The national postal operator sorts parcels in regional centres and cannot fill its night shifts. We invite tenders for floor-mounted six-axis industrial robot arms that lift parcels from belts into roll containers, each run from a separate control cabinet.

1. Quantity: 300 a year.
2. Payload: 6 kg including gripper, centre of mass up to 80 mm ahead of the tool face and 100 mm off its axis.
3. Reach: 1,600 mm, to the nearest 10 mm, from the vertical turning axis to the wrist centre.
4. Base rotation: a full turn, 360° in total, with no dead sector.
5. Speed: at least 100°/s at the three main joints and 300°/s at the wrist joints. Repeatability: ±0.1 mm.
6. The last 400 mm behind the tool face enters containers: at most 270 mm wide and 160 mm high.
7. Mass: at most 200 kg.
8. Our floor plates have four M16 anchors on a 436 x 330 mm rectangle. The fixed base, without cable plugs, stays within 600 x 600 mm.
9. Tool face to ISO 9409-1-40-4-M6. Two 6 mm air lines run from base to elbow.
10. Supply: 200 V three-phase, 3.5 kW. Every joint holds its load when power fails, and no position is lost when the arm is unplugged.
11. Hard stops on the first three joints catch a full-speed runaway with full payload.
12. Dry halls, 5 to 40 °C, paper dust, two shifts a day. No oil or grease may reach parcels.
13. Our own fitters change motors, belts and lubricant, and re-zero any joint, with the arm on its anchors.
14. The maker is expected to have machining, sheet-metal, welding, painting and assembly shops, and suppliers of castings, forgings, gears, mouldings, rubber, plating, heat treatment, electronics and standard drives.

---

**What 6 kg at full stretch asks of each joint**

I set the links at 180 mm from waist to shoulder, 650 mm to the elbow, then 165 up and 750 forward to the wrist. Stretched, that is 180 + 650 + 768 = 1,598 mm.

With first link masses of 20, 25, 14 and 4 kg, the shoulder holds (20 × 0.33 + 25 × 0.65 + 14 × 1.2 + 4 × 1.42 + 6 × 1.64) × 9.81 = 540 N m. The elbow holds about 180 N m. At the wrist the load's lever is √(195² + 100²) = 219 mm, so bend and forearm roll each see 13 N m, plus a little for the head. The flange sees 5.9 N m. The waist lifts nothing, but it must swing about 80 kg m².

**One arm on one side**

The upper arm hangs on the left of the turret, which leaves the right free for a motor on the shoulder's own axis. A forked turret would need a second cheek, and a second bearing in line with the reducer. The price is twist: 49 kg acts 0.23 m beside the arm, or 111 N m. In a closed box about 117 x 132 mm with 7 mm walls that is under 1 MPa. The 1,400 N m peak of the shoulder bends the narrowest section at 1,400 N m / 126 cm³ = 11 MPa.

A pushrod could drive the elbow from below. It would take a 4.5 kg motor off the elbow and save 4.5 × 0.65 × 9.81 = 29 N m of 540. That doesn't pay for the rod and its bearings, so the elbow motor sits on its own axis.

**Six drives**

- Waist: 1.8 kW, 5.7 N m, through 78/22 gears and a 32.54:1 cycloidal reducer. The reducer limits it to 490 N m rated. The 1,200 N m peak gives 15 rad/s², before the rotor's own inertia.
- Shoulder: the same motor at 153:1. 5.7 × 153 = 872 N m before losses; I count on 690 against 540. The reducer is rated 784.
- Elbow: 1 kW at 105:1, 240 N m against 180.
- Forearm roll: 400 W, 48/30 belt and 50:1 strain-wave unit, 70 N m.
- Wrist bend: 200 W, 30/20 belt and 50:1, 33 N m.
- Flange: 200 W, 1:1 belt, mitre gears and 50:1, 21 N m.

The reducers' own main bearings carry the joints. At the bend axis a 55 x 72 ball bearing steadies the far side of the head.

**A full turn with cables through the middle**

A waist motor on the axis would push the harness outside, where it would have to wrap round the base. The motor therefore stands 100 mm behind, and a fixed steel tube of 44 mm bore leads the cables up the centre. They twist over 1,060 mm of free length, 170° a metre at the limits.

A fixed end stop would cost about 12°: an 18 mm bar and a 25 mm tab at about 211 mm radius. So the stop is a dog that swings 23° to either side.

**A wrist that fits the container**

Both wrist motors lie across the fork. End to end on one line they would need 2 × 112 mm, plus about 30 mm of pulley and screw at each end: 284 mm, over the limit. I stagger them 162 and 232 mm behind the wrist centre with their shafts opposed, and the wrist ends up 239 mm wide over its covers.

Motors behind the elbow would lighten the wrist, but they need two concentric shafts through the whole forearm and one more bevel pair for each axis, whose play shows at the tool. With the motors in the fork, only cables pass through the hollow roll axis, and the roll motor sits 86 mm beside it. The flange drive comes in along the bend axis and turns the corner through a mitre pair, so axes 5 and 6 are coupled and the controller must correct for it.

**Iron below, aluminium above**

Pedestal and turret are ductile iron, since their weight loads neither shoulder nor elbow. A 24 mm deck, with a ring and six ribs under it, carries the arm's moment to the drum. The five links above are A356-T6; iron would weigh 2.6 times as much. As cast, the aluminium would be too soft for the reducers' screw threads, so the foundry ages it before machining.

At 300 a year sand casting suits these hollow shapes: patterns are affordable, die-casting tools are not, and milling from solid wastes most of the metal. It asks for about 1° of draft, 6 to 7 mm walls, and risers or chills at heavy bosses. The waist gears are hobbed from bar already quenched and tempered, so no later quench bends the teeth. Sheet covers and brackets are laser-cut.

**Runaways**

The stretched arm at 150°/s holds ½ × 80 × 2.62² = 274 J. The waist dog is soft S355, 18 x 20 mm, and bends fully at 345 × 20 × 18² / 4 = 559 N m, since S355 over 16 mm thick yields at 345 MPa. At about 12 kN and 0.2 m radius it absorbs some 330 J in 8° of waist travel. A drive still pushing at its peak adds about 170 J over that travel. The motor's rotor, about 0.0009 kg m² at 115:1, and the centre gear, about 0.009 at 32.54:1, act like 22 kg m² more at the waist and add 75 J. For 274 + 170 + 75 = 519 J the dog has to be 40 mm thick, not 20: 330 × 40 / 20 = 660 J. The turret's tab must then bear 24 kN, and the pivot and the pocket's lip more, because the dog levers over that lip. The 16 mm pivot would get about 30 kN, 20 mm out from its seat: 600 N m or 1,490 MPa, and even the hardest screws yield at about 1,100. So pivot, pocket and tab have to be worked out together with the thicker dog. One shoulder screw releases the dog from outside.

Shoulder and elbow have rubber buffers, 15 mm thick. The elbow's take about 8 J each, enough for slow manual motion only.

**Keeping grease in and position known**

Lip seals and O-rings close the gear rooms. Fresh grease drives the old out through each carrier; the waist's goes by hose to a plug on the connector box. The wrist head is a sealed oil bath for the mitre pair.

Two cells in the base feed all six encoders, and either can be changed while the other holds. For zeroing, 6 mm gauge pins lock axes 1 to 4, a sprung cartridge finds axis 5 and a key axis 6.

**Cables across the joints**

Two outside conduits, with loops of 360 and 860 mm, cross shoulder and elbow. The bundle is gripped on both sides of each joint that moves it. In the forearm the leads twist 370° a metre, so they are torsion cable rated 540° a metre. The air lines end at a plate on the rear of the elbow housing.

**Building and servicing it**

The pedestal is anchored first. The turret comes with its waist reducer and is screwed down from below, through the open connector box. Waist motor, shoulder drive and upper arm follow, then the elbow housing, built up on the bench. Forearm tube, fork, wrist motors, head, belts and covers come next. The harness is drawn in before the last covers close.

Motors unscrew from outside or from under a cover; the arm must be propped first, because the brake leaves with its motor. The roll belt is led on, and its tension read, through a window of its own.

**Check against the brief**

- Quantity: to be shown in production; the processes are chosen for 300 a year.
- Payload: met on static torque at every joint: 690 N m against 540 at the shoulder, 240 against 180 at the elbow, 70 and 33 against 13 at roll and bend, 21 against 5.9 at the flange. Acceleration and motor heat over the working cycle have still to be worked out.
- Reach: met, 1,598 mm.
- Base rotation: met, 360°.
- Speed: met on gearing; the slowest are 110°/s at the shoulder and 375°/s at the wrist bend.
- Repeatability: to be tested.
- Wrist size: met, 239 x 138 mm over screw heads.
- Mass: met as estimated, 165 kg. Cast walls could bring it to about 182 kg; to be weighed.
- Base: met, 500 x 488 mm on the given anchors.
- Tool face and air lines: met, with four M6 on a 40 mm circle, 50 and 25 mm centring diameters and a 6 mm pin hole; two 6 mm lines run from the connector panel to the elbow's plate.
- Supply: 200 V met. The motors' ratings add up to 5.4 kW, so staying within 3.5 kW depends on the cycle. The controller must cap the drives' total draw; that cap has to be worked out, then tested.
- Holding: met; the shoulder brake gives 12 × 153 = 1,836 N m and the elbow's 5 × 105 = 525, against 540 and 180. Roll, bend and flange hold 200, 97.5 and 65 N m against about 13, 13 and 6; the waist carries no weight.
- Position when unplugged: met by the cells; their life is to be tested.
- Hard stops: missed at all three joints. The waist's 20 mm dog takes 330 J of the 519 J, and a 40 mm one needs a stronger pivot, pocket and tab, which have to be worked out. At shoulder and elbow a full-speed runaway brings over 100 J to either, which goes into screws and lugs, and at the elbow the wrist may still hit the turret. Both need steel stops that yield like the waist's, sized for that energy plus the drive's push and the arm's weight, and the elbow's must act before the wrist meets the turret; the range this costs has to be worked out.
- Dust, temperature, leakage and two-shift life: to be tested. The gear rooms are sealed, but the turret's cup and the upper arm's screw openings are not, so dust will settle on the harness until both get removable covers.
- Service: met for motors, wrist belts and zeroing, and for the lubricant of the cycloidal reducers and the wrist head; missed for the strain-wave units, whose grease has no ports, and for the roll belt, which encircles the wrist's cables, so they must be drawn out to change it. Each strain-wave unit needs a grease inlet and outlet, and the wrist's cables need slim plugs behind the elbow, so that the belt passes over their ends; axes 4 to 6 are then re-zeroed. Still to be worked out are the ways for grease into and out of each unit, and plugs that pass the cable guard's 22 mm bore.

Two more weak spots are mine. With the forearm rolled or the shoulder well forward, the wrist can reach the turret before the elbow's buffer is spent; the controller must bar those poses. The turret's thick block beside the gear room may hide a shrinkage void, so the first castings are X-rayed there.

The model below doesn't have the new stops, grease ports, cable plugs or dust covers yet. I won't release it until the stops of all three joints, the ports, the plugs and the covers are in it.

design.py (build123d, millimetres) builds the pieces and their assembly, and ends with product, the parts list, where each made piece names the folder of its shop programs. Its other words: bodies: what moves as one, the first standing still; joins: how the copies of a body hold; joints: a tree, each at 0 in the pose drawn; stops: copies that meet at the end of a range; couples: gears, screws, belts and cables; followers: pushed along until they touch; cables: drawn only; order: each copy with the way it comes from, and how far; show: about six seconds of the product at work; stands: false if it is held, hung or bolted down; mounted: what a wall, door or bench holds; pushed: stays until it is moved on; yearly: how many are made in a year; spec: the ratings, loads, sizes and flows of such a product; drives: what moves each axis; tools: tool points with their payload; unit: two parts of one bought reducer or screw; tolerances: datums, sizes and fits that matter, by piece. Part 1 of 6:

FILE: design.py
"""Six-axis industrial robot arm: 6 kg payload, 1,600 mm reach, floor-mounted."""

import math
from functools import cache
from typing import NamedTuple

from build123d import *


# ------------------------------------------------------------------ kinds of feature
RIGHT, LEFT, REAR, FRONT, UP, DOWN = (1, 0, 0), (-1, 0, 0), (0, 1, 0), (0, -1, 0), (0, 0, 1), (0, 0, -1)
PLUG, UNION = 14, 20  # grease plugs, DIN 908 M14 x 1.5; a bulkhead union, M20 x 1.5
PITCH = {3: 0.5, 4: 0.7, 5: 0.8, 6: 1.0, 8: 1.25, 10: 1.5, 12: 1.75, PLUG: 1.5, UNION: 1.5}
TAP_DRILL = {3: 2.5, 4: 3.3, 5: 4.2, 6: 5.0, 8: 6.8, 10: 8.5, 12: 10.2, PLUG: 12.5, UNION: 18.5}
CLEAR = {3: 3.4, 4: 4.5, 5: 5.5, 6: 6.6, 8: 9, 10: 11, 12: 13.5, 16: 18}
CAP_HEAD = {3: (5.5, 2.5), 4: (7, 3), 5: (8.5, 4), 6: (10, 5), 8: (13, 6), 10: (16, 8), 12: (18, 10)}  # ISO 4762: head, key
BUTTON_HEAD = {3: (5.7, 2), 4: (7.6, 2.5), 5: (9.5, 3), 6: (10.5, 4)}  # ISO 7380: head, key
DRAFT, LEAD, EDGE, PLAY, TIGHT, DRILL_POINT = 1.0, 0.8, 0.5, 0.04, 0.02, 140  # draft, lead-in of a seat, broken edge, play of a pilot, grip of a press fit
SEAL_CONE, PIN_PLAY = 20, 0.1  # DIN 3760: the cone that leads a lip on; play of a link on its clocking dowel


def facing(way, x=0.0, y=0.0, z=0.0):
    """The plane through a point whose normal is that way."""
    return Plane((x, y, z), x_dir=REAR if way[0] else RIGHT, z_dir=way)


def polar(r, angle):
    return r * math.cos(math.radians(angle)), r * math.sin(math.radians(angle))


def circle_of(count, pcd, start=0.0):
    return [polar(pcd / 2, start + 360 * k / count) for k in range(count)]


def corners(u, v, at=(0, 0)):
    return [(at[0] + a * u, at[1] + b * v) for a, b in ((1, 1), (-1, 1), (-1, -1), (1, -1))]


class Holes(NamedTuple):
    """A pattern of like holes in a face. kind: through, tapped (blind), tapped through, reamed (blind), reamed through or flat."""

    face: Plane
    points: list
    d: float
    depth: float
    kind: str = "through"

    @property
    def drilled(self):
        """Diameter and full-diameter depth of the drilled hole."""
        if self.kind.startswith("tapped"):
            return TAP_DRILL[self.d], self.depth + 3 * PITCH[self.d] * (self.kind == "tapped")
        if self.kind.startswith("reamed"):
            return round(self.d - (0.2 if self.d < 13 else 0.5), 1), self.depth + (self.kind == "reamed")
        return self.d, self.depth

    def places(self, link=Location(), lift=0.0):
        return [link * self.face.location * Pos(u, v, lift) for u, v in self.points]

    def threads(self):
        ends = [[list(self.face.from_local_coords((u, v, w))) for w in (0, -self.depth)] for u, v in self.points]
        return [{"male": False, "d": self.d, "pitch": PITCH[self.d], "from": a, "to": b} for a, b in ends]


class Bore(NamedTuple):
    """Stepped seats under a face: (diameter, depth) each; those under fits are H7, with a lead-in."""

    face: Plane
    steps: list
    fits: tuple = ()


class Round(NamedTuple):
    """A turned piece from z = 0 up: (diameter, end) of each step, outside and inside; root rounds the foot of its tall shoulders.

    cone: (z, length) of the edge that leads a lip seal on; bell: the radius of the bore's lower mouth."""

    outside: list
    inside: list = ()
    root: float = 0
    cone: tuple = ()
    bell: float = 0

    @property
    def length(self):
        return self.outside[-1][1]

    def side(self, steps, way):
        """Points (r, z) of one side, upward, with its edges broken."""
        points, start = [], 0
        for k, (d, end) in enumerate(steps):
            r = d / 2
            for z, other, turn in ((start, k - 1, 1), (end, k + 1, -1)):
                rise = way * (r - steps[other][0] / 2) if 0 <= other < len(steps) else EDGE + 1
                c = min(EDGE, rise / 2, (end - start) / 3)
                if way > 0 and c > 0.1 and z in self.cone[:1]:
                    points += [(r - self.cone[1] * math.tan(math.radians(SEAL_CONE)), z), (r, z + turn * self.cone[1])][::turn]
                elif way < 0 and z == 0 and self.bell:
                    points += [(r + self.bell + EDGE, z), (r, z, self.bell)]
                else:
                    points += [(r - way * c, z), (r, z + turn * c)][::turn] if c > 0.1 else [(r, z, self.root) if self.root and way > 0 and rise < -3 else (r, z)]
            start = end
        return points

    def profile(self):
        return self.side(self.outside, 1) + (self.side(self.inside, -1) or [(0, 0), (0, self.length)])[::-1]


class Gear(NamedTuple):
    module: float
    teeth: int
    width: float
    backlash: float = 0.1

    @property
    def pitch_r(self):
        return self.module * self.teeth / 2

    @property
    def tip_d(self):
        return self.module * (self.teeth + 2)


class Clip(NamedTuple):
    """A rubber-lined clip, DIN 3016: its bore when closed, its screw's distance from the middle, and the height of a captive nut."""

    bore: float
    reach: float
    nut: float = 0
    wide: float = 20
    tab: float = 2

    @property
    def r(self):
        return self.bore / 2 + 4

    @property
    def hole(self):
        return Holes(facing(UP), [(-self.reach, 0)], *((6, self.tab + self.nut, "tapped through") if self.nut else (CLEAR[6], self.tab)))


class Servo(NamedTuple):
    """A housed AC servo motor: flange on z = 0, shaft up, elbow plugs (x, z, diameter, stand-off, length) on +y.

    edge: the radius round the cap's end; lid: the height of the round lid on it; hoods: the width of bevelled hoods in place of the plugs' elbows."""

    frame: float
    length: float
    flange: float
    cap: float
    pilot: tuple
    pcd: float
    screw: int
    shaft: tuple
    shoulder: float
    key: tuple
    end_screw: int
    plugs: list
    edge: float = 1
    lid: float = 0
    hoods: float = 0

    @property
    def points(self):
        return circle_of(4, self.pcd, 45)

    @property
    def end_hole(self):
        return Holes(facing(UP, z=self.shaft[1]), [(0, 0)], self.end_screw, 3 * self.end_screw, "tapped")


class Cycloidal(NamedTuple):
    """A two-stage cycloidal reducer: its case seats on z = 0, and its carrier looks up. Screws: (count, circle, size)."""

    flange: tuple
    sunk: float
    pilot: tuple
    carrier: float
    height: float
    spigot: float
    case_screws: tuple
    carrier_screws: tuple
    sun_d: float
    crank_r: float
    ratio: float
    bore: float = 0

    @property
    def case_points(self):
        return circle_of(*self.case_screws[:2], 180 / self.case_screws[0])

    @property
    def carrier_holes(self):
        return Holes(facing(UP, z=self.height), circle_of(*self.carrier_screws[:2]), self.carrier_screws[2], self.carrier_screws[2] + 11, "tapped")

    @property
    def pin_hole(self):
        return dowel_seat(facing(UP, z=self.height), polar(self.carrier_screws[1] / 2, 180), CARRIER_DOWEL)

    @property
    def grease_way(self):
        """Through the output plate: in its middle, or in a hollow unit between two screws."""
        return Holes(facing(UP, z=self.height + SPIGOT), [polar(self.carrier_screws[1] / 2, 220) if self.bore else (0, 0)], 8, self.height + SPIGOT - cycloid_levels(self)[2])


class StrainWave(NamedTuple):
    """A strain wave gear unit: its case seats on z = 0, and its output looks up. Flange and body: (diameter, from, to)."""

    flange: tuple
    body: tuple
    output: tuple
    case_screws: tuple
    output_screws: tuple
    shaft_d: float
    ratio: float
    bore: float = 0

    @property
    def case_points(self):
        return circle_of(*self.case_screws[:2], 180 / self.case_screws[0])

    @property
    def output_holes(self):
        return Holes(facing(UP, z=self.output[1]), circle_of(*self.output_screws[:2], 180 / self.output_screws[0]), *self.output_screws[2:], "tapped through")

    @property
    def pin_hole(self):
        """It has play: the dowel is pressed into the link, on the bench, so that no pressing force goes through the unit."""
        seat = dowel_seat(facing(UP, z=self.output[1]), (self.output_screws[1] / 2, 0), WRIST_DOWEL)
        return dowel_room(seat.face, seat, WRIST_DOWEL)

    def pin_seat(self, face):
        """The dowel's seat in that face of the link which lies on the output."""
        return dowel_seat(face, self.pin_hole.points[0], WRIST_DOWEL)._replace(kind="reamed")


def cycloid_levels(u):
    """From the input side: the hold plate's two faces, then the inner face of the output plate."""
    return -u.pilot[1], 14 - u.pilot[1], 37 - u.pilot[1]


def dowel_seat(face, at, pin):
    """The hole that a clocking dowel is pressed into, half of its length."""
    return Holes(face, [at], pin[0] - TIGHT, pin[1] / 2, "flat")


def dowel_room(face, seat, pin):
    """The hole that goes over that dowel."""
    return Holes(face, seat.points, pin[0] + PIN_PLAY, pin[1] / 2 + 1, "flat")


# ------------------------------------------------------------------ axes
SHOULDER_Z, UPPER_ARM, ELBOW_UP = 515, 650, 165
SHOULDER_AHEAD, FOREARM, TOOL_AHEAD = 180, 750, 115
SHOULDER = Vector(0, -SHOULDER_AHEAD, SHOULDER_Z)
ELBOW = SHOULDER + (0, 0, UPPER_ARM)
WRIST = ELBOW + (0, -FOREARM, ELBOW_UP)
GAUGE_D, GAUGE_SLOT = 6, (9, 8)  # at zero a gauge pin passes a reamed hole of one link into a radial slot of the next: the slot's length and depth

# ------------------------------------------------------------------ bought drives
MAIN_MOTOR = Servo(120, 290, 12, 53, (110, 5), 145, 8, (22, 50), 6, (6, 2.5), 8, [(20, -165, 34, 37, 65), (-20, -268, 28, 31, 38)], lid=2)
ELBOW_MOTOR = Servo(96, 188, 10, 22, (80, 3), 100, 6, (19, 40), 5, (6, 2.5), 6, [(0, -103, 34, 12, 30), (0, -175, 18, 10, 18)], edge=4, hoods=40)
ROLL_MOTOR = Servo(80, 136, 8, 24, (70, 3), 90, 5, (14, 35), 5, (5, 2), 5, [(14, -98, 14, 9, 14), (-14, -124, 12, 9, 14)])
WRIST_MOTOR = Servo(60, 112, 6, 22, (50, 3), 70, 4, (11, 25), 4.5, (4, 1.5), 4, [(5, -64, 10, 6, 12), (-5, -102, 9, 6, 10)])
MOTORS = {"Main": MAIN_MOTOR, "Elbow": ELBOW_MOTOR, "Roll": ROLL_MOTOR, "Wrist": WRIST_MOTOR}
RING_PINS, CRANK_D, POST_D, THROW = 40, 16, 20, 1.2  # inside the cycloidal reducers
WAIST_UNIT = Cycloidal((222, 24), 0, (188, 18), 160, 50, 90, (12, 206, 8), (9, 124, 12), 72, 62, 32.54, 53)
SHOULDER_UNIT = Cycloidal((189, 29), 9, (150, 36), 132, 31, 60, (16, 172, 8), (9, 106, 10), 18, 38, 153)
ELBOW_UNIT = Cycloidal((158, 31), 9, (126, 30), 112, 33, 50, (12, 143, 6), (9, 88, 8), 16, 32, 105)
ROLL_UNIT = StrainWave((160, 0, 12), (120, -38, 12), (132, 28), (12, 148, 5), (12, 118, 5, 15), 50, 50, 36)
BEND_UNIT = StrainWave((92, -14, 0), (72, -14, 33), (56, 41), (8, 82, 4), (6, 42, 5, 11), 15, 50)
FLANGE_UNIT = StrainWave((92, 0, 12), (72, -25, 12), (68, 21), (12, 82, 4), (8, 60, 4, 8), 15, 50)
SPIGOT, INPUT_HUB, INPUT_CONE, CORD = 4, 35, 4.5, 2.5  # height of a carrier's spigot, seal track of an input gear and the length of its cone, O-ring cord
TUBE_SEAL, INPUT_SEAL, SHAFT_SEAL = (50, 65, 8), (INPUT_HUB, 50, 8), (15, 26, 7)  # DIN 3760: shaft, seat, width
GEAR_BEARING, SLEEVE_BEARING, HEAD_BEARING, SHAFT_BEARING = (60, 78, 10), (40, 52, 7), (55, 72, 9), (12, 24, 6)  # 6812, 6808, 6811, 6901
FLOAT, SLIP = 0.5, 0.01  # the outer rings that go into their seats unseen: end float and play
CARRIER_DOWEL, WRIST_DOWEL = (8, 20), (4, 10)  # each link is clocked to what turns it
CARRIER_WASHERS = [(25, 10.5, 4), (21, 8.4, 4)]  # DIN 7349, between the carrier screws and the upper arm's aluminium
PLUG_SEAT = (21, 5)  # sinks a plug's head
GASKET, GASKET_GAP, SEAL_WASHER = 1.0, 0.8, 1.0  # free and squeezed gasket; bonded seal under a screw that has grease or oil behind it
BELT_PITCH, BELT_WIDE, BELT_BACK = 5, 9, 1.7  # HTD 5M
SMALL_TEETH, LARGE_TEETH, SLEEVE_TEETH, ROLL_BELT, BEND_BELT, FLANGE_BELT = 20, 30, 48, 370, 450, 565
PULLEY_FACE, PULLEY_RIM, GROOVE_R, GROOVE_DEEP, TIP_R = 11, 1.5, 1.65, 2.16, 0.5  # HTD 5M groove


def pulley_d(teeth):
    """HTD 5M: the tips lie 0.57 under the pitch line."""
    return teeth * BELT_PITCH / math.pi - 1.14


def centres(belt, small, large):
    free = (belt - BELT_PITCH * (small + large) / 2) / 4
    return free + math.sqrt(free**2 - (BELT_PITCH * (large - small) / math.pi) ** 2 / 8)


def pulley_blank(teeth, hub, long, bore_d):
    """Hub, flange and toothed rim."""
    return Round([(hub, long), (round(pulley_d(teeth)) + 5, long + PULLEY_RIM), (pulley_d(teeth), long + PULLEY_RIM + PULLEY_FACE)], [(bore_d, long + PULLEY_RIM + PULLEY_FACE)])


# ------------------------------------------------------------------ pedestal
FOOT_UNDER, FOOT_TOP, FOOT_R, PAD_FROM, DRUM_TOP, RIB_WIDE = 7, 25, 201, 142, 283, 30
RIB_FRONT, RIB_TOP, RIB_LOBE = 214, DRUM_TOP - 3, (160, 60)  # the foot has a lobe under the rib: its centre and radius
LUG_AT, LUG_R, LUG_ROOT = (218, 165), 32, ((110, 85), 60)  # depth of the foot
DRUM_R, DRUM_WALL = 194.5, 6  # the drum narrows upward by its draft
DECK_UNDER, DECK_TOP, DECK_R, DECK_PAD, WEB_UNDER, WEB = 202, 226, 82, 73, 205, 8
RING_R, RIB_UNDER, DECK_RIBS = 78, 152, (0, 45, 135, 180, 225, 315)  # a ring under the deck, and ribs of its depth out to the drum, carry the arm's moment
BOX_HALF, BOX_TOP, BOX_REAR, BOX_MID, BOX_WINDOW = 122, 182, 232, 98, (196, 116)  # connector box
# The waist's stop is a dog that swings in a pocket over the connector box, and is met by the turret's tab at 183 degrees
# It is the weak link, and is renewed after an overrun: it bends over the pocket's lip at 560 N m and 12 kN, and takes 330 J in 8 degrees of the waist
DOG_AT, DOG_Z, DOG_LONG, DOG_WIDE, DOG_THICK, DOG_HUB, DOG_SWING = 201, 204, 107, 18, 20, 32, 23
DOG_PIVOT, DOG_SHOULDER, DOG_THREAD = 16, 30, (12, 18)  # ISO 7379
DOG_BOSS, DOG_LIP, DOG_BACKING = (50, 224, 238), (32, 6), (30, 162)  # half width, rear and top; the lip's height over the pivot, and its radius; diameter and end of the boss behind the pivot
DOG_PIVOT_HOLE = Holes(facing(UP, z=DOG_THICK), [(0, 0)], DOG_PIVOT + 0.5, DOG_THICK)
TUBE_FLANGE, TUBE_PILOT, TUBE_END, TIE = 5, 52, 170, (1.5, 7.6)  # the seal's track passes the deck without touching; tie: thickness, width
WAIST_TUBE = Round([(74, TUBE_FLANGE), (TUBE_PILOT - PLAY, 23), (TUBE_SEAL[0] - PLAY, TUBE_END)], [(44, TUBE_END)], cone=(TUBE_END, 5), bell=4)
LOOP_R, CLIP_ANGLE = 145, DECK_RIBS[1]  # the harness's twist loop starts at a clip under a rib
CLIP, LEAD_CLIP = Clip(28, 27), Clip(22, 24, 6)  # they close on the 18 leads of the waist, and on the 12 of the elbow
ANCHOR_HOLES = Holes(facing(UP, z=FOOT_TOP), corners(*LUG_AT), CLEAR[16], FOOT_TOP)
ANCHOR_SEATS = Holes(facing(UP, z=FOOT_TOP), ANCHOR_HOLES.points, 36, 1.5, "flat")
LOCATING_HOLES = Holes(facing(UP, z=FOOT_TOP), corners(184, 150), 8, FOOT_TOP)
WELL_DRAINS = Holes(facing(UP, z=WEB_UNDER + WEB), circle_of(6, 330, 20), 8, WEB)
DECK_BORE = Bore(facing(UP, z=DECK_TOP), [(WAIST_UNIT.spigot, SPIGOT + 1), (TUBE_PILOT, DECK_TOP - DECK_UNDER)], (0, 1))
DECK_HOLES = Holes(facing(UP, z=DECK_TOP), WAIST_UNIT.carrier_holes.points, CLEAR[12], DECK_TOP - DECK_UNDER)
DECK_PIN_HOLE = dowel_room(DECK_BORE.face, WAIST_UNIT.pin_hole, CARRIER_DOWEL)
TUBE_TAPS = Holes(facing(DOWN, z=DECK_UNDER), circle_of(4, 63, 45), 4, 10, "tapped")
TUBE_LEAD_IN = Bore(TUBE_TAPS.face, [(TUBE_PILOT, 3)], (0,))
WAIST_OUTLET = Holes(TUBE_TAPS.face, WAIST_UNIT.grease_way.points, PLUG, DECK_TOP - DECK_UNDER, "tapped through")  # a hose leads the old grease to a plug on the connector box
UNION_TAP = Holes(facing(UP, z=BOX_TOP + 6), [(-92, 198)], UNION, 6 + DRUM_WALL, "tapped through")
GREASE_HOSE, STUD_FITTING, UNION_HEAD, UNION_LONG = (10, 8), (18, 20, 10), (24, 14), 26  # outside and bore; diameter, height, thread; across flats, height
UNION_PORT = Holes(facing(UP, z=UNION_HEAD[1]), [(0, 0)], PLUG, 13, "tapped through")
WAIST_ZERO_R = 196
WAIST_ZERO_SLOT = facing(UP, y=-WAIST_ZERO_R, z=RIB_TOP)
CLIP_TAP = Holes(facing(DOWN, z=RIB_UNDER), [polar(LOOP_R - CLIP.reach, -CLIP_ANGLE)], 6, 12, "tapped")
WAIST_TUBE_HOLES = Holes(facing(DOWN), TUBE_TAPS.points, CLEAR[4], TUBE_FLANGE)
PEDESTAL_EARTH_TAP = Holes(TUBE_TAPS.face, [polar(46, -100)], 5, 10, "tapped")
DOG_SEAT = Holes(facing(REAR, y=DOG_AT, z=DOG_Z), [(0, 0)], DOG_PIVOT, DOG_SHOULDER - DOG_THICK - 1, "flat")
DOG_TAP = Holes(DOG_SEAT.face.offset(-DOG_SEAT.depth), DOG_SEAT.points, DOG_THREAD[0], DOG_THREAD[1] + 3, "tapped")
PANEL_TAPS = Holes(facing(REAR, y=BOX_REAR, z=BOX_MID), corners(106, 66) + [(0, 66), (0, -66)], 5, 12, "tapped through")

# connector panel and battery door
PANEL, PANEL_THICK, DOOR, DOOR_THICK, DOOR_AT, DOOR_WINDOW = (228, 148), 6, (76, 112), 2, -60, (58, 92)
PANEL_FACE = facing(REAR, y=BOX_REAR + GASKET_GAP + PANEL_THICK, z=BOX_MID)
SOCKET_WIDE, SOCKET_HIGH, SOCKET_OPEN, SOCKET_SCREWS = 43, 29, 35, 16
SOCKETS = [((8, 0), 113), ((72, -12), 93)]  # place and length: size 16 B with pins for power, size 10 B with sockets for the encoders
SOCKET_TAPS = Holes(Plane.XY, [p for at, long in SOCKETS for p in corners(SOCKET_SCREWS, long / 2 - 5, at)], 4, PANEL_THICK, "tapped through")
EARTH_BLOCK, EARTH_BLOCK_AT, EARTH_FOOT = (10, 94, 16), 40, (114, 4)  # a way for each protective conductor
EARTH_WAYS = Holes(facing(UP, z=EARTH_BLOCK[2]), [(0, 6.5 * (k - 6.5)) for k in range(14)], 4.5, 11)
EARTH_BLOCK_TAPS = Holes(facing(DOWN, EARTH_BLOCK_AT, 0, -PANEL_THICK), [(0, 52), (0, -52)], 4, PANEL_THICK, "tapped through")
DOOR_TAPS = Holes(Plane.XY, corners(30, 51, (DOOR_AT, 0)), 4, PANEL_THICK, "tapped through")
EARTH_TAP = Holes(facing(DOWN, z=-PANEL_THICK), [(-18, -48)], 5, PANEL_THICK, "tapped through")
LOCK_WASHER, LUG, LUG_LONG, LUG_BARREL = 1.0, 1.0, 17, 4.8
PANEL_AIR, AIR_THREAD, AIR_HEX = [(58, 46), (86, 46)], 14, 20
BOARD, BOARD_THICK, BOARD_CORNER, BOARD_HOLES, SPACER = (52, 86), 1.6, 2, corners(22, 39), 8
BOARD_PLUG, CELL_X, CELL_PLUS = (0, 37), 10, 20
ENCODERS, PLUG_PITCH = 6, 2.5  # JST XH: a pair of pins for each encoder
BOARD_OUTLETS = [(BOARD_PLUG[0] + PLUG_PITCH * (2 * k + 1 - ENCODERS), BOARD_PLUG[1]) for k in range(ENCODERS)]
HOLDER_PEGS = [(s * CELL_X + u, CELL_PLUS - v) for s in (1, -1) for u, v in ((6, 2.75), (-6, 49.25))]  # Keystone 2460
STANDOFF_HOLES = Holes(facing(UP, z=DOOR_THICK), BOARD_HOLES, 4.2, DOOR_THICK)

# ------------------------------------------------------------------ turret
DISC_R, DISC_UNDER, DISC_RIM, DISC_CROWN, SKIRT_R = 198, 285, 296, 310, 118
DISC_RIB_TOP, DISC_RIB_END, DISC_RIB_FRONT = 326, 193, [(55, -89), (176, -79)]  # a raised rim runs round the rear of the disc, and a rib from each of its ends to the cup
DISC_POCKET_FROM, DISC_PAD_FROM, DISC_PAD_WIDE = 80, 158, 36  # a pocket inside the rim at each side, and a pad in it
STOP_TAB, STOP_TAB_Z = [(20, -150), (14, -DISC_R), (11, -DOG_AT - DOG_THICK - 1)], (DISC_UNDER + 1, 303)  # meets the stop dog
WAIST_ZERO_HOLE = Holes(facing(DOWN, z=STOP_TAB_Z[0]), [(0, WAIST_ZERO_R)], GAUGE_D, STOP_TAB_Z[1] - STOP_TAB_Z[0], "reamed through")
CUP_VENT = [(8, 356, 4), (70, 356, 4), (70, 388, 4)]  # x, z, radius: two in the cup's rear wall
COLUMN_LEFT, COLUMN_RIGHT, COLUMN_FLARE, BOSS_R, CUP_R, TURRET_WALL = -73, 15, (28, 400), 105, 105, 7
COLUMN_TOE, CUP_LONG, CUP_REAR_TOP = (-158, 314), 85, 386
SHOULDER_SEAT, SHOULDER_MOTOR_SEAT, MOTOR_PAD = -75, 35, 126
WAIST_SEAT = DECK_TOP + WAIST_UNIT.height
WAIST_MOTOR_SEAT, GEAR_ROOF, TURRET_FLOOR, GEAR_Z, GEAR_ROOM_R, PINION_ROOM_R = 368, 344, 354, 322, 85, 28
WAIST_WHEEL, WAIST_PINION = Gear(2, 78, 18, 0.05), Gear(2, 22, 25, 0.05)  # cut from bar that is sold quenched and tempered to 300 HB, so that no quench bends the teeth
WAIST_MOTOR_AT = WAIST_WHEEL.pitch_r + WAIST_PINION.pitch_r
CONDUIT_D, CONDUIT_Z, OUTLET_FACE, OUTLET_BORE, EARTH_BOSS = 42, 380, -109, 40, (112, 382, 24)
STOP_LUG_END = -132
LOWER_STOP = [(-199, 406), (-212, 389), (-197, 370), (-160, 370), (-160, 406)]
REAR_STOP = [(-72, 514), (-42, 529), (-42, 485), (-72, 485)]
WAIST_BORE = Bore(facing(DOWN, z=WAIST_SEAT), [(WAIST_UNIT.pilot[0], 33)], (0,))
GEAR_BORE = Bore(facing(DOWN, z=GEAR_ROOF), [(GEAR_BEARING[1] + SLIP, GEAR_BEARING[2] + FLOAT), (TUBE_SEAL[1], GEAR_BEARING[2] + TUBE_SEAL[2] + 2), (54, 24)], (0, 1))
WAIST_MOTOR_BORE = Bore(facing(UP, y=WAIST_MOTOR_AT, z=WAIST_MOTOR_SEAT), [(MAIN_MOTOR.pilot[0], 6), (54, 24)], (0,))
SHOULDER_BORE = Bore(facing(LEFT, SHOULDER_SEAT, SHOULDER.Y, SHOULDER.Z), [(SHOULDER_UNIT.pilot[0], 40), (140, 53), (INPUT_SEAL[1], 61), (42, 67)], (0, 2))
SHOULDER_MOTOR_BORE = Bore(facing(RIGHT, SHOULDER_MOTOR_SEAT, SHOULDER.Y, SHOULDER.Z), [(MAIN_MOTOR.pilot[0], 6)], (0,))
WAIST_CASE_TAPS = Holes(WAIST_BORE.face, WAIST_UNIT.case_points, 8, 18, "tapped")
WAIST_MOTOR_TAPS = Holes(WAIST_MOTOR_BORE.face, MAIN_MOTOR.points, 8, 15, "tapped")
WAIST_GREASE = Holes(facing(UP, z=WAIST_MOTOR_SEAT), [(42, -42), (-30, -50)], PLUG, 24, "tapped through")
DECK_EARTH_TAP = Holes(WAIST_GREASE.face, [(-56, 12)], 5, 10, "tapped")
ANCHOR, ANCHOR_SCREWS = (26, 7, 20, 25), [(0, 7), (0, -7)]  # harness bracket: width, tail, foot, leg
WAIST_BUNDLE, WRIST_BUNDLE = (18.5, 19), (8.5, 9)  # radius of the tied cables, and the bracket's distance from their middle
DECK_ANCHOR_TAPS = Holes(WAIST_GREASE.face, [(WAIST_BUNDLE[1] + ANCHOR[2], v) for _, v in ANCHOR_SCREWS], 4, 8, "tapped")
DISC_RIB_TAPS = Holes(facing(UP, z=DISC_RIB_TOP), corners(178, 9), 6, 13, "tapped")
FIXTURE_HOLES = Holes(facing(UP, z=DISC_CROWN - 6), corners(122, 122), 8, 18)
SHOULDER_CASE_TAPS = Holes(SHOULDER_BORE.face, SHOULDER_UNIT.case_points, 8, 18, "tapped")
SHOULDER_MOTOR_TAPS = Holes(SHOULDER_MOTOR_BORE.face, MAIN_MOTOR.points, 8, 15, "tapped")
FILL_ANGLE = 120
FILL_WAY = Vector(0, *polar(1, FILL_ANGLE))
FILL_SEAT = Holes(Plane(SHOULDER + (-36, 0, 0) + FILL_WAY * BOSS_R, x_dir=RIGHT, z_dir=FILL_WAY), [(0, 0)], 25, 2.5, "flat")
SHOULDER_FILL = Holes(FILL_SEAT.face.offset(-FILL_SEAT.depth), [(0, 0)], PLUG, 34, "tapped through")
SHOULDER_INLET = Holes(facing(RIGHT, COLUMN_RIGHT, SHOULDER.Y, SHOULDER.Z), [(-75, 0)], PLUG, 14, "tapped")
INLET_WAY = Holes(SHOULDER_INLET.face, SHOULDER_INLET.points, TAP_DRILL[PLUG], 53, "flat")
POINTER, POINTER_WIDE, POINTER_AT = (-95, -58, 99, 115, 131), 30, -67  # from axis 2: the flag's tip and the foot's heel in x; the foot, and the flag's underside and top in z
POINTER_SLOT, SHOULDER_ZERO_R = (-82, -52, 5), 122  # the pointer's foot is keyed into a slot of the shoulder boss: from, to, corner
POINTER_TAPS = Holes(facing(UP, POINTER_AT, SHOULDER.Y, SHOULDER.Z + POINTER[2]), [(0, 9.5), (0, -9.5)], 4, 10, "tapped")
POINTER_HOLES = [Holes(facing(UP, POINTER_AT, 0, POINTER[4]), POINTER_TAPS.points, *size) for size in ((8, 10, "flat"), (CLEAR[4], POINTER[4] - POINTER[2]))]
POINTER_ZERO_HOLE = Holes(facing(LEFT, POINTER[0], 0, SHOULDER_ZERO_R), [(0, 0)], GAUGE_D, POINTER[1] - POINTER[0], "reamed through")
OUTLET_TAPS = Holes(facing(LEFT, OUTLET_FACE, 0, CONDUIT_Z), corners(27, 18, (0, -6)), 5, 12, "tapped")
LEAD_HOLE = Holes(facing(RIGHT, COLUMN_RIGHT, -140, 422), [(0, 0)], 40, TURRET_WALL + 1, "flat")  # passes the shoulder motor's plugs
TURRET_LEADS = [(9, (-5, 0)), (5, (6, 0))]  # the holes of its grommet: diameter, place
TURRET_EARTH_TAP = Holes(facing(RIGHT, EARTH_BOSS[0], 0, EARTH_BOSS[1]), [(0, 0)], 6, 8, "tapped")
CENTRE_GEAR = Round([(WAIST_WHEEL.tip_d, WAIST_WHEEL.width), (64, GEAR_ROOF - GEAR_Z), (GEAR_BEARING[0] + TIGHT, GEAR_ROOF - GEAR_Z + GEAR_BEARING[2])], [(62, 5), (54, GEAR_ROOF - GEAR_Z + GEAR_BEARING[2])], 1)
CENTRE_GEAR_TAPS = Holes(facing(DOWN, z=WAIST_SEAT - GEAR_Z), circle_of(6, 78), 5, 10, "tapped through")
CENTRE_GEAR_HOLES = [Holes(facing(UP, z=WAIST_WHEEL.width), CENTRE_GEAR_TAPS.points, *size) for size in ((10, 6, "flat"), (CLEAR[5], WAIST_WHEEL.width))]
WAIST_PINION_BLANK = Round([(WAIST_PINION.tip_d, WAIST_PINION.width), (36, 45)], [(MAIN_MOTOR.shaft[0], 45)], 1)

# conduit guides on the turret
GUIDE_PLATE, GUIDE_THICK = (-252, -149, 70), 5
OUTLET, CLAMP, CLAMP_AT, CLAMP_SCREWS = (51, 72, 332, 415), (40, 28, 94), -228, 35
OUTLET_GRIP, OUTLET_EDGE, CLAMP_BORE = 10, 2, CONDUIT_D - 1  # the clamp squeezes the conduit
OUTLET_SEAT = Bore(facing(UP, z=OUTLET[0]), [(CONDUIT_D + 0.6, 30), (OUTLET_BORE - 2, OUTLET[0])], (0,))
OUTLET_HOLES = [Holes(OUTLET_SEAT.face, OUTLET_TAPS.points, *size) for size in ((9.5, OUTLET[0] - OUTLET_GRIP, "flat"), (CLEAR[5], OUTLET[0]))]
CLAMP_FOOT = DISC_RIB_TOP + GUIDE_THICK
CLAMP_TAPS = Holes(facing(FRONT), [(0, CONDUIT_Z - CLAMP_FOOT + s * CLAMP_SCREWS) for s in (1, -1)], 6, 16, "tapped")
CLAMP_FOOT_TAPS = Holes(facing(DOWN), [(s * 12, -CLAMP[1] / 2) for s in (1, -1)], 5, 13, "tapped")
SHEET, SHEET_R = 4, 4  # brackets' sheet and bend radius

# ------------------------------------------------------------------ upper arm, from axis 2
ARM_OUTER = [(-195, -112), (-197, -35, 100), (-252, 48, 130), (-277, 175, 900), (-291, 370, 1300), (-271, 560, 800), (-222, 737)]  # x, z, radius
ARM_INNER = [(-155, 737), (-155, 625, 60), (-174, 565, 60), (-174, 250, 600), (-157, 138, 120), (-136, 88, 60), (-136, -112)]
ARM_HUBS, ARM_EDGE, ARM_WALL = (100, 75), 11, 7
ARM_WAIST = (66, 410, 1800)  # half width, height and radius of the narrowest place
ARM_SHOULDER_FACE, ELBOW_SEAT = SHOULDER_SEAT - SHOULDER_UNIT.height, -102
ARM_ELBOW_FACE = ELBOW_SEAT - ELBOW_UNIT.height
ARM_NECKS, ARM_FLANGE, ARM_MOUTHS = (86, 78), 22, (150, 116)
ARM_FACED = (2 * ARM_NECKS[0] + 1, ELBOW_UNIT.flange[0] + 4)  # the hubs are faced so wide; at the elbow this clears the lug round the reducer's case
SHOULDER_LUG, ELBOW_LUG = (-160, -100, 70, 140, -35, 35), (-180, -132, 525, 592, -58, 13)  # x, z and y, from and to
SHOULDER_BUFFER_X, SHOULDER_BUFFER_Z, ELBOW_BUFFER_X, ELBOW_BUFFER_Z = -120, 111, -147, 552
ELBOW_FLANK_AT, ELBOW_FLANK_LEAN = (-54, 557), 6  # y and z of the elbow's front buffer; its flank leans, so that the housing's stop bottoms flat on it
ELBOW_FLANK = facing(FRONT, ELBOW_BUFFER_X, *ELBOW_FLANK_AT).rotated((-ELBOW_FLANK_LEAN, 0, 0))
ARM_PADS = [(-266, 96, 52, 30), (-273, 572, 52, 30), (-283, 165, 26, 26), (-291, 485, 26, 26)]  # face, height, width, length
BUFFER, BUFFER_SCREWS, BUFFER_GRIP = (28, 36, 15), [(0, 9), (0, -9)], 7
BUFFER_SLEEVE, SLEEVE_GRIP = (7, 5.3, 6), 0.3  # the screws seat on steel, and squeeze the rubber by 1; the rubber keeps its sleeves
ARM_BORES = [Bore(facing(RIGHT, x, 0, z), [(unit.spigot, SPIGOT + 1)], (0,)) for x, z, unit in ((ARM_SHOULDER_FACE, 0, SHOULDER_UNIT), (ARM_ELBOW_FACE, UPPER_ARM, ELBOW_UNIT))]
ARM_HOLES = [Holes(bore.face, unit.carrier_holes.points, CLEAR[unit.carrier_screws[2]], ARM_FLANGE) for bore, unit in zip(ARM_BORES, (SHOULDER_UNIT, ELBOW_UNIT))]
ARM_WELLS, ARM_WELL_FLOOR = (138, 116), 1.5
ARM_SEATS = [Holes(facing(LEFT, h.face.origin.X - ARM_FLANGE - ARM_WELL_FLOOR, 0, h.face.origin.Z), h.points, d, ARM_WELL_FLOOR, "flat") for h, d in zip(ARM_HOLES, [washer[0] + 0.5 for washer in CARRIER_WASHERS])]
ARM_PIN_HOLES = [dowel_room(bore.face, unit.pin_hole, CARRIER_DOWEL) for bore, unit in zip(ARM_BORES, (SHOULDER_UNIT, ELBOW_UNIT))]
ARM_OUTLET_SEATS = [seats._replace(points=[(0, 0)], d=ARM_SEATS[1].d) for seats in ARM_SEATS]  # old grease leaves through the carriers
ARM_OUTLETS = [Holes(seat.face.offset(-ARM_WELL_FLOOR), seat.points, PLUG, ARM_FLANGE - SPIGOT - 1, "tapped through") for seat in ARM_OUTLET_SEATS]
ARM_EARTH_SEAT = ARM_SEATS[0]._replace(points=[(24, 0), (24, -10)], d=15)
ARM_EARTH_TAP = Holes(ARM_EARTH_SEAT.face.offset(-ARM_WELL_FLOOR), ARM_EARTH_SEAT.points[:1], 5, 9, "tapped")
BRACKET_TAPS = [Holes(facing(LEFT, x, 0, z), [(14, 0), (-14, 0)], 6, 11, "tapped") for x, z, *_ in ARM_PADS[:2]]
ARM_CLIP_BOSS = (20, 37)  # behind each round pad a boss carries a clip for the leads; its screw is sunk in the pad
ARM_CLIP_HOLES = [Holes(facing(LEFT, x, 0, z), [(0, 0)], *size) for x, z, *_ in ARM_PADS[2:] for size in ((11, 7, "flat"), (CLEAR[6], ARM_CLIP_BOSS[1]))]
ELBOW_ZERO_R = 110
ARM_ZERO_SLOTS = [facing(RIGHT, ARM_SHOULDER_FACE - 1, 0, SHOULDER_ZERO_R), facing(RIGHT, ELBOW_LUG[1], 0, UPPER_ARM - ELBOW_ZERO_R)]
BUFFER_SEATS = [*[facing(way, SHOULDER_BUFFER_X, SHOULDER_LUG[k], SHOULDER_BUFFER_Z) for way, k in ((FRONT, 4), (REAR, 5))], ELBOW_FLANK, facing(REAR, ELBOW_BUFFER_X, ELBOW_LUG[5], ELBOW_BUFFER_Z)]
BUFFER_TAPS = [Holes(seat, BUFFER_SCREWS, 5, 12, "tapped") for seat in BUFFER_SEATS]
BRACKET, BRACKET_ANGLE, HOLDER_AT, HOLDER = (48, 14, 40, 56), 40, 34, (52, 24, 28)  # width, tail, foot, leg; holder: outside, width, height
HOLDER_TAPS = Holes(facing(DOWN), [(0, 14), (0, -14)], 5, 8, "tapped")
HOLDER_TURNS = (0, 30)  # the upper holder is turned in its slots, toward the conduit's loop

# ------------------------------------------------------------------ elbow housing, from axis 3
HUB_R, HUB_END, NECK_LEFT, ELBOW_MOTOR_SEAT, ELBOW_BARREL_R, HOUSING_WALL = 86, -52, -82, 17, 64, 7
BARREL_R, BULGE, BULGE_END, TOP_PAD = 94.5, 52, 150, (36, 103)
BARREL_FRONT, BARREL_REAR, BULKHEAD, GEAR_CASE_R, PINION_CASE_R = -160, 15, (-34, -25), 78, 46
NECK_SIDE = [(30, -62), (-66, -62, 26), (-82, -18, 60), (-157, 88), (-157, 150), (30, 150)]  # y, z, radius
NECK_FRONT = [(NECK_LEFT, -70), (16, -70), (68, 150), (NECK_LEFT, 150)]  # x, z
ELBOW_STOP, ELBOW_STOP_END = [(3, 60), (3, 86), (13, 111.5), (0, 112), (-62, 110, 30), (-108, 64), (-108, 57), (-55, 55)], -154
HUB_LOBE, HUB_TAB, HUB_RIB, MOTOR_ROOM = (100, 44), (120, -90, 20), (80, 26), 55
ROLL_MOTOR_AT, ROLL_PULLEY_Y = centres(ROLL_BELT, LARGE_TEETH, SLEEVE_TEETH), -9
ZERO_NOTCH = (GAUGE_D, 87, 10)  # at zero a gauge pin lies in a notch of the barrel and of the forearm: pin, its distance from the axis, depth
COVER_THICK, DOWEL = 14, 5
COVER_REAR = BARREL_REAR + COVER_THICK
ELBOW_BORE = Bore(facing(LEFT, ELBOW_SEAT), [(ELBOW_UNIT.pilot[0], 34), (116, 47), (INPUT_SEAL[1], 55), (42, 61)], (0, 2))
ELBOW_MOTOR_BORE = Bore(facing(RIGHT, ELBOW_MOTOR_SEAT), [(ELBOW_MOTOR.pilot[0], 5)], (0,))
ROLL_BORE = Bore(facing(FRONT, y=BARREL_FRONT, z=ELBOW_UP), [(ROLL_UNIT.body[0], 22)], (0,))
SLEEVE_WAY = 80  # cored in the bulkhead
ELBOW_CASE_TAPS = Holes(ELBOW_BORE.face, ELBOW_UNIT.case_points, 6, 15, "tapped")
ELBOW_MOTOR_TAPS = Holes(ELBOW_MOTOR_BORE.face, ELBOW_MOTOR.points, 6, 12, "tapped")
ROLL_CASE_TAPS = Holes(ROLL_BORE.face, ROLL_UNIT.case_points, 5, 15, "tapped")
COVER_TAPS = Holes(facing(REAR, y=BARREL_REAR, z=ELBOW_UP), [polar(86, a) for a in (50, 90, 135, 180, 225, 270, 300)] + [(141, 42), (141, -42)], 5, 13, "tapped")
COVER_DOWELS = Holes(COVER_TAPS.face, [polar(86, 112), polar(86, 290)], DOWEL - TIGHT, 9, "reamed")
TOP_PAD_TAPS = Holes(facing(UP, y=-60, z=ELBOW_UP + TOP_PAD[1]), corners(25, 40), 6, 11, "tapped")
ELBOW_FILL_SEAT = Holes(facing(REAR, -68, HUB_R), [(0, 0)], 25, 2.5, "flat")
ELBOW_FILL = Holes(ELBOW_FILL_SEAT.face.offset(-ELBOW_FILL_SEAT.depth), [(0, 0)], PLUG, 26, "tapped through")
ELBOW_DRAIN_SEAT = ELBOW_FILL_SEAT._replace(face=facing(DOWN, ELBOW_FILL_SEAT.face.origin.X, 0, -HUB_LOBE[0]), depth=5)
ELBOW_DRAIN = Holes(ELBOW_DRAIN_SEAT.face.offset(-ELBOW_DRAIN_SEAT.depth), [(0, 0)], PLUG, 38, "tapped through")
ELBOW_ZERO_HOLE = Holes(facing(LEFT, ELBOW_SEAT + 2, 0, -ELBOW_ZERO_R), [(0, 0)], GAUGE_D, 10, "reamed through")
BELT_PAD, BELT_WINDOW, BELT_COVER_THICK = (50, 100, -28, 64), (55, 95, -13, 9, 5), 2  # a window over the roll belt's upper span and the motor's pulley: the pad's x, front and height; the window's x, y, corner
BELT_COVER_TAPS = Holes(facing(UP, z=ELBOW_UP + BELT_PAD[3]), [(70, -20.5), (92, -20.5)], 4, 8, "tapped")
ELBOW_RIB_TAP = Holes(facing(FRONT, -38, -HUB_RIB[1] / 2, -72), [(0, 0)], 5, 10, "tapped")

# gear cover and the roll's belt stage, along their axis
COVER_BORE = Bore(facing(DOWN), [(SLEEVE_BEARING[1] + SLIP, SLEEVE_BEARING[2] + FLOAT), (47, 9), (33, COVER_THICK)], (0,))
COVER_WINDOW, ROLL_PLATE, ROLL_PLATE_SLOTS = (76, 74, 9), (80, 104, 6), (30, 45)  # the motor's pulley goes in through the window; the plate slides to tension the belt
COVER_FACE = facing(UP, z=COVER_THICK)
COVER_HOLES = Holes(COVER_FACE, COVER_TAPS.points, CLEAR[5], COVER_THICK)
COVER_DOWEL_HOLE = Holes(facing(DOWN), [(u, -v) for u, v in COVER_DOWELS.points[:1]], DOWEL + TIGHT, COVER_THICK, "reamed through")
DOWEL_SLOT = (2, 8)  # the second dowel only clocks the cover: length along the line of the two, depth
ROLL_PLATE_TAPS = Holes(COVER_FACE, corners(*ROLL_PLATE_SLOTS, (ROLL_MOTOR_AT, 0)), 5, 9.5, "tapped")
ROLL_MOTOR_TAPS = Holes(facing(UP, z=ROLL_PLATE[2]), ROLL_MOTOR.points, ROLL_MOTOR.screw, ROLL_PLATE[2], "tapped through")
GUARD_TAPS = Holes(COVER_FACE, circle_of(3, 70, 60), 4, 9, "tapped")
GUARD_BUNDLE_AT = 4  # the wrist's leads are tied just behind the guard's mouth, so that no twist reaches their bend
GUARD_ANCHOR_TAPS = Holes(COVER_FACE, [(GUARD_BUNDLE_AT + WRIST_BUNDLE[1] + ANCHOR[2], v) for _, v in ANCHOR_SCREWS], 4, 10, "tapped")
CABLE_BOX_TAPS = Holes(COVER_FACE, corners(30, 55, (-9, 0)), 4, 9.5, "tapped")
COVER_EARTH_TAP = Holes(COVER_FACE, [(-46, -26)], 5, 9, "tapped")
SERVICE_TAPS = Holes(COVER_FACE, [(142, 16), (142, -16)], 5, 9, "tapped")
ROLL_INPUT_END, SLEEVE_FLANGE = -46, (78, 6)
SLEEVE_FROM = BARREL_FRONT - ROLL_INPUT_END
SLEEVE_END = BARREL_REAR + SLEEVE_BEARING[2] - SLEEVE_FROM
ROLL_SLEEVE = Round([SLEEVE_FLANGE, (60, ROLL_PULLEY_Y - SLEEVE_FROM), (44 - PLAY, BARREL_REAR - SLEEVE_FROM), (SLEEVE_BEARING[0] + TIGHT / 2, SLEEVE_END)], [(52, 8), (49, 85), (35, SLEEVE_END)])
SLEEVE_TAPS = Holes(facing(DOWN, z=ROLL_INPUT_END), circle_of(6, 69), 4, 7, "tapped through")
SLEEVE_HOLES = Holes(facing(DOWN), SLEEVE_TAPS.points, CLEAR[4], SLEEVE_FLANGE[1])
SLEEVE_PULLEY_TAPS = Holes(facing(UP, z=ROLL_SLEEVE.outside[1][1]), circle_of(6, 52.5), 4, 10, "tapped")
SLEEVE_PULLEY = pulley_blank(SLEEVE_TEETH, 60, 6, ROLL_SLEEVE.outside[2][0] + PLAY)  # the two pulleys' flanges guide the belt from opposite sides
SLEEVE_PULLEY_HOLES = Holes(facing(UP, z=SLEEVE_PULLEY.length), SLEEVE_PULLEY_TAPS.points, CLEAR[4], SLEEVE_PULLEY.length)
ROLL_MOTOR_SEAT = COVER_REAR + ROLL_PLATE[2]
ROLL_PULLEY = pulley_blank(LARGE_TEETH, 24, ROLL_MOTOR_SEAT - ROLL_MOTOR.shoulder - PULLEY_RIM - ROLL_PULLEY_Y - SLEEVE_PULLEY.length, ROLL_MOTOR.shaft[0])
GUARD = (32, 27, 225, 80, 3)  # outside and bore at the flange, length, flange, its thickness
CABLE_BOX, CABLE_BOX_WALL, CABLE_BOX_INLET = (-62, 44, 46, 92), 3, (8, 56)  # from, to, half height, depth; inlet: below the axis, behind the cover
EAR, FITTING = 4, (40, 12, 50, 30, 33)  # conduit fitting: thread, its length, body, its length, bore
FITTING_BEND = (4, 34, 45)  # collar, radius, angle: it looks forward, so that the conduit leads away from the upper arm when the elbow is bent back
FITTING_SOCKET = Pos(0, FITTING_BEND[1], FITTING_BEND[0]) * Rot(-FITTING_BEND[2], 0, 0) * Pos(0, -FITTING_BEND[1], 0)


def box_wall(way, u, v, w):
    """The drafted side of the cable box that looks that way."""
    lean = math.tan(math.radians(DRAFT))
    return Plane(Vector(u, v, w) - Vector(way) * w * lean, x_dir=facing(way).x_dir, z_dir=Vector(way) + (0, 0, lean))


INLET_HOLE = Holes(box_wall(LEFT, CABLE_BOX[0], *CABLE_BOX_INLET), [(0, 0)], FITTING[0] + 0.5, CABLE_BOX_WALL)

CABLE_BOX_OUTLETS = [Holes(face, [(0, 0)], d, CABLE_BOX_WALL) for d, face in (  # elbow motor, roll motor, air; each passes its leads' plugs
    (36, box_wall(REAR, 12, CABLE_BOX[2], 48)), (22, box_wall(FRONT, 14, -CABLE_BOX[2], 36)), (22, facing(UP, 20, 18, CABLE_BOX[3])))]
OUTLET_LEADS = [[(7.5, (-4, -4)), (5, (4, 4))], [(6, (0, -4.5)), (5, (0, 4.5))], [(6, (0, 4.5)), (6, (0, -4.5))]]  # each grommet grips its leads in holes of their own: diameter, place
BOX_CLIP_AT, BOX_CLIP_BOSS = -33, 13  # a clip behind the inlet grips all leads; its screw is drawn up from outside when the box is on, and seats on a washer and a steel sleeve
BOX_SLEEVE, BOX_WASHER = (8, 6.3, CABLE_BOX[3] - CABLE_BOX_INLET[1] - LEAD_CLIP.r), (12, 6.4, 1.6)
BOX_CLIP_HOLE = Holes(facing(UP, z=CABLE_BOX[3]), [(BOX_CLIP_AT, CABLE_BOX_INLET[0] - LEAD_CLIP.reach)], BOX_SLEEVE[0] + 0.3, BOX_SLEEVE[2])

# service plate: a hole for the user's socket, and two air fittings
SERVICE_PLATE, SERVICE_THICK, SERVICE_HOLE, SERVICE_AIR = (155, 225, -25, 70), 5, (188, 5, 38), [(172, 49), (204, 49)]
SERVICE_FIXINGS = Holes(facing(UP, z=SERVICE_THICK), corners(17, 18, SERVICE_HOLE[:2]), CLEAR[3], SERVICE_THICK)

# ------------------------------------------------------------------ forearm and wrist, from the wrist centre
FORK_LEFT, FORK_RIGHT, FORK_R, FORK_GAP, HEAD_HALF, NOSE_R, NOSE_TIP_R = -95, 78, 67, 67, 64, 62, 55
FORK_LONG, FORK_REAR, FORK_CROTCH, FORK_FLANGE, FORK_SPIGOT, FORK_NECK_R = 240, 365, 122, 14, 52, 55
FORK_TAPER = [(215, -91, 74, 65.5, 4.6), (242, -91, 74, 65.5, 4.6), (269, -89, 74, 65.5, 4.2), (296, -83, 72, 64, 3.3), (323, -70, 65, 60, 2.5), (350, -53, 53, 53, 2)]  # y, left, right, half height, fullness
FORK_WALL, FORK_ROOM = 6, (-77, 70, 61, 22)  # left, right, half height, corner
HAND_HOLE, CROTCH_WALL = 90, 7  # for the driver of the fork's screws
FORK_THROAT = [(100, FORK_CROTCH - 1 + CROTCH_WALL), (100, 262, 30), (58, 324, 20), (HAND_HOLE / 2, 342, 6), (HAND_HOLE / 2, FORK_REAR - FORK_FLANGE)]  # r, y, radius
BELT_ROOM, MOTOR_WINDOW, PLUG_NOTCH = (55, 10), 67, (22, 44)
BEND_MOTOR_AT, FLANGE_MOTOR_AT = centres(BEND_BELT, SMALL_TEETH, LARGE_TEETH), centres(FLANGE_BELT, SMALL_TEETH, SMALL_TEETH)
BEND_SEAT, BEND_MOTOR_SEAT = FORK_LEFT - BEND_UNIT.flange[1], FORK_LEFT + BELT_ROOM[1]
MOTOR_PLATE, PLATE_SLOTS, PLATE_SLIDE = (72, 94, 4), (25, 40), 4
BEND_BORE = Bore(facing(LEFT, BEND_MOTOR_SEAT), [(94, BEND_SEAT - BEND_MOTOR_SEAT), (BEND_UNIT.body[0], -FORK_GAP - BEND_MOTOR_SEAT)], (1,))
CHEEK_BORE = Bore(facing(RIGHT, FORK_RIGHT), [(HEAD_BEARING[1] - TIGHT, FORK_RIGHT - FORK_GAP + EDGE)], (0,))
FORK_BORE = Bore(facing(REAR, y=FORK_REAR), [(FORK_SPIGOT, FORK_FLANGE)], (0,))
BEND_CASE_TAPS = Holes(facing(LEFT, BEND_SEAT), BEND_UNIT.case_points, 4, -FORK_GAP - BEND_SEAT, "tapped through")
PLATE_TAPS = [Holes(facing(way, x, y), corners(*PLATE_SLOTS), 4, 9, "tapped through") for way, x, y in ((LEFT, BEND_MOTOR_SEAT, BEND_MOTOR_AT), (RIGHT, FORK_RIGHT, FLANGE_MOTOR_AT))]
HATCH, HATCH_THICK, HATCH_WINDOW, HATCH_FRAME = (105, 65, 7), 2, (84, 52, 8), 9  # a sunk cover over each motor's sockets, under the bend motor and over the flange motor
HATCH_TAPS = [Holes(facing(way, x, y, way[2] * (FORK_R - 3)), corners(47, 22), 4, HATCH_FRAME, "tapped through") for way, x, y in ((DOWN, -17, 166), (UP, 10, 226))]
LID_R, LID_MIDDLE = FORK_R - 5.5, 132
LID_POINTS = [polar(LID_R, 135), polar(LID_R, 225), (LID_MIDDLE, -LID_R), *[(FORK_LONG + polar(LID_R, a)[0], polar(LID_R, a)[1]) for a in (-45, 45)], (LID_MIDDLE, LID_R)]
LID_TAPS = [Holes(facing(way, x), LID_POINTS, 4, 12.5, "tapped") for way, x in ((LEFT, FORK_LEFT), (RIGHT, FORK_RIGHT))]
FORK_HOLES = Holes(FORK_BORE.face, [p for k, p in enumerate(circle_of(12, 74)) if k % 6], CLEAR[6], FORK_FLANGE)  # their screws go in from inside the fork
WRIST_BUNDLE_AT, FLANGE_BACK = 5, facing(FRONT, y=FORK_REAR - FORK_FLANGE)
FORK_ANCHOR_TAPS = Holes(FLANGE_BACK, [(WRIST_BUNDLE_AT + WRIST_BUNDLE[1] + ANCHOR[2], v) for _, v in ANCHOR_SCREWS], 4, FORK_FLANGE, "tapped through")
FORK_EARTH_TAP = Holes(FLANGE_BACK, [(-37, 0)], 5, FORK_FLANGE, "tapped through")
GAUGE_ANGLE, GAUGE_LEAN, GAUGE_X, GAUGE_PIN, GAUGE_NOTCH = 150, 45, -79, 12, 2  # the cartridge leans toward the head; at zero its pin drops into a notch in the head's flank
GAUGE_OUT = Vector(0, *polar(1, GAUGE_ANGLE))
GAUGE_WAY = GAUGE_OUT * math.cos(math.radians(GAUGE_LEAN)) + Vector(LEFT) * math.sin(math.radians(GAUGE_LEAN))
GAUGE_SEAT = Holes(Plane(GAUGE_OUT * FORK_R + (GAUGE_X, 0, 0) + GAUGE_WAY * 7, z_dir=GAUGE_WAY), [(0, 0)], 13, 14, "flat")
GAUGE_TAP = Holes(GAUGE_SEAT.face.offset(-GAUGE_SEAT.depth), [(0, 0)], 6, 13, "tapped through")
LEFT_LID, RIGHT_LID, LID_WALL, LID_GRIP = (25, 18, 2), (39, 28, 6), 4, 6  # depth, edge radius, lean
LID_SEATS = Holes(facing(UP, z=LID_GRIP + 40), LID_POINTS, 12, 40, "flat")
LID_HOLES = Holes(facing(UP, z=LID_GRIP), LID_POINTS, CLEAR[4], LID_GRIP)

# forearm tube, from its root forward
ROOT_R, ROOT_GAP = 88, 3
TUBE_R, TUBE_WALL, ROOT_FLANGE, TIP_FLANGE, TIP_COLLAR, TIP_BORE = 52, 6, 14, 14, 20, 44  # the tip's flange turns inward, so that a driver reaches the root's screws
TUBE_LONG = FOREARM - FORK_REAR + BARREL_FRONT - ROOT_GAP
ROOT_SEAT = ROLL_UNIT.output[1] - ROOT_GAP
TUBE_WAIST = [(TUBE_R + 1.5, ROOT_SEAT + ROOT_FLANGE), (TUBE_R + 1.5, ROOT_SEAT + ROOT_FLANGE + 5), (TUBE_R, ROOT_SEAT + ROOT_FLANGE + 12), (TUBE_R, TUBE_LONG - TIP_COLLAR - 6), (TUBE_R + 1, TUBE_LONG - TIP_COLLAR - 4)]
TUBE_OUTSIDE = [(ROOT_R - 1, 0), (ROOT_R, 1), (ROOT_R, 17), (FORK_R, ROOT_SEAT + ROOT_FLANGE), *TUBE_WAIST, (TUBE_R + 1, TUBE_LONG - EDGE), (TUBE_R + 1 - EDGE, TUBE_LONG),
                ((FORK_SPIGOT - PLAY) / 2, TUBE_LONG), ((FORK_SPIGOT - PLAY) / 2, TUBE_LONG + SPIGOT - EDGE), ((FORK_SPIGOT - PLAY) / 2 - EDGE, TUBE_LONG + SPIGOT)]
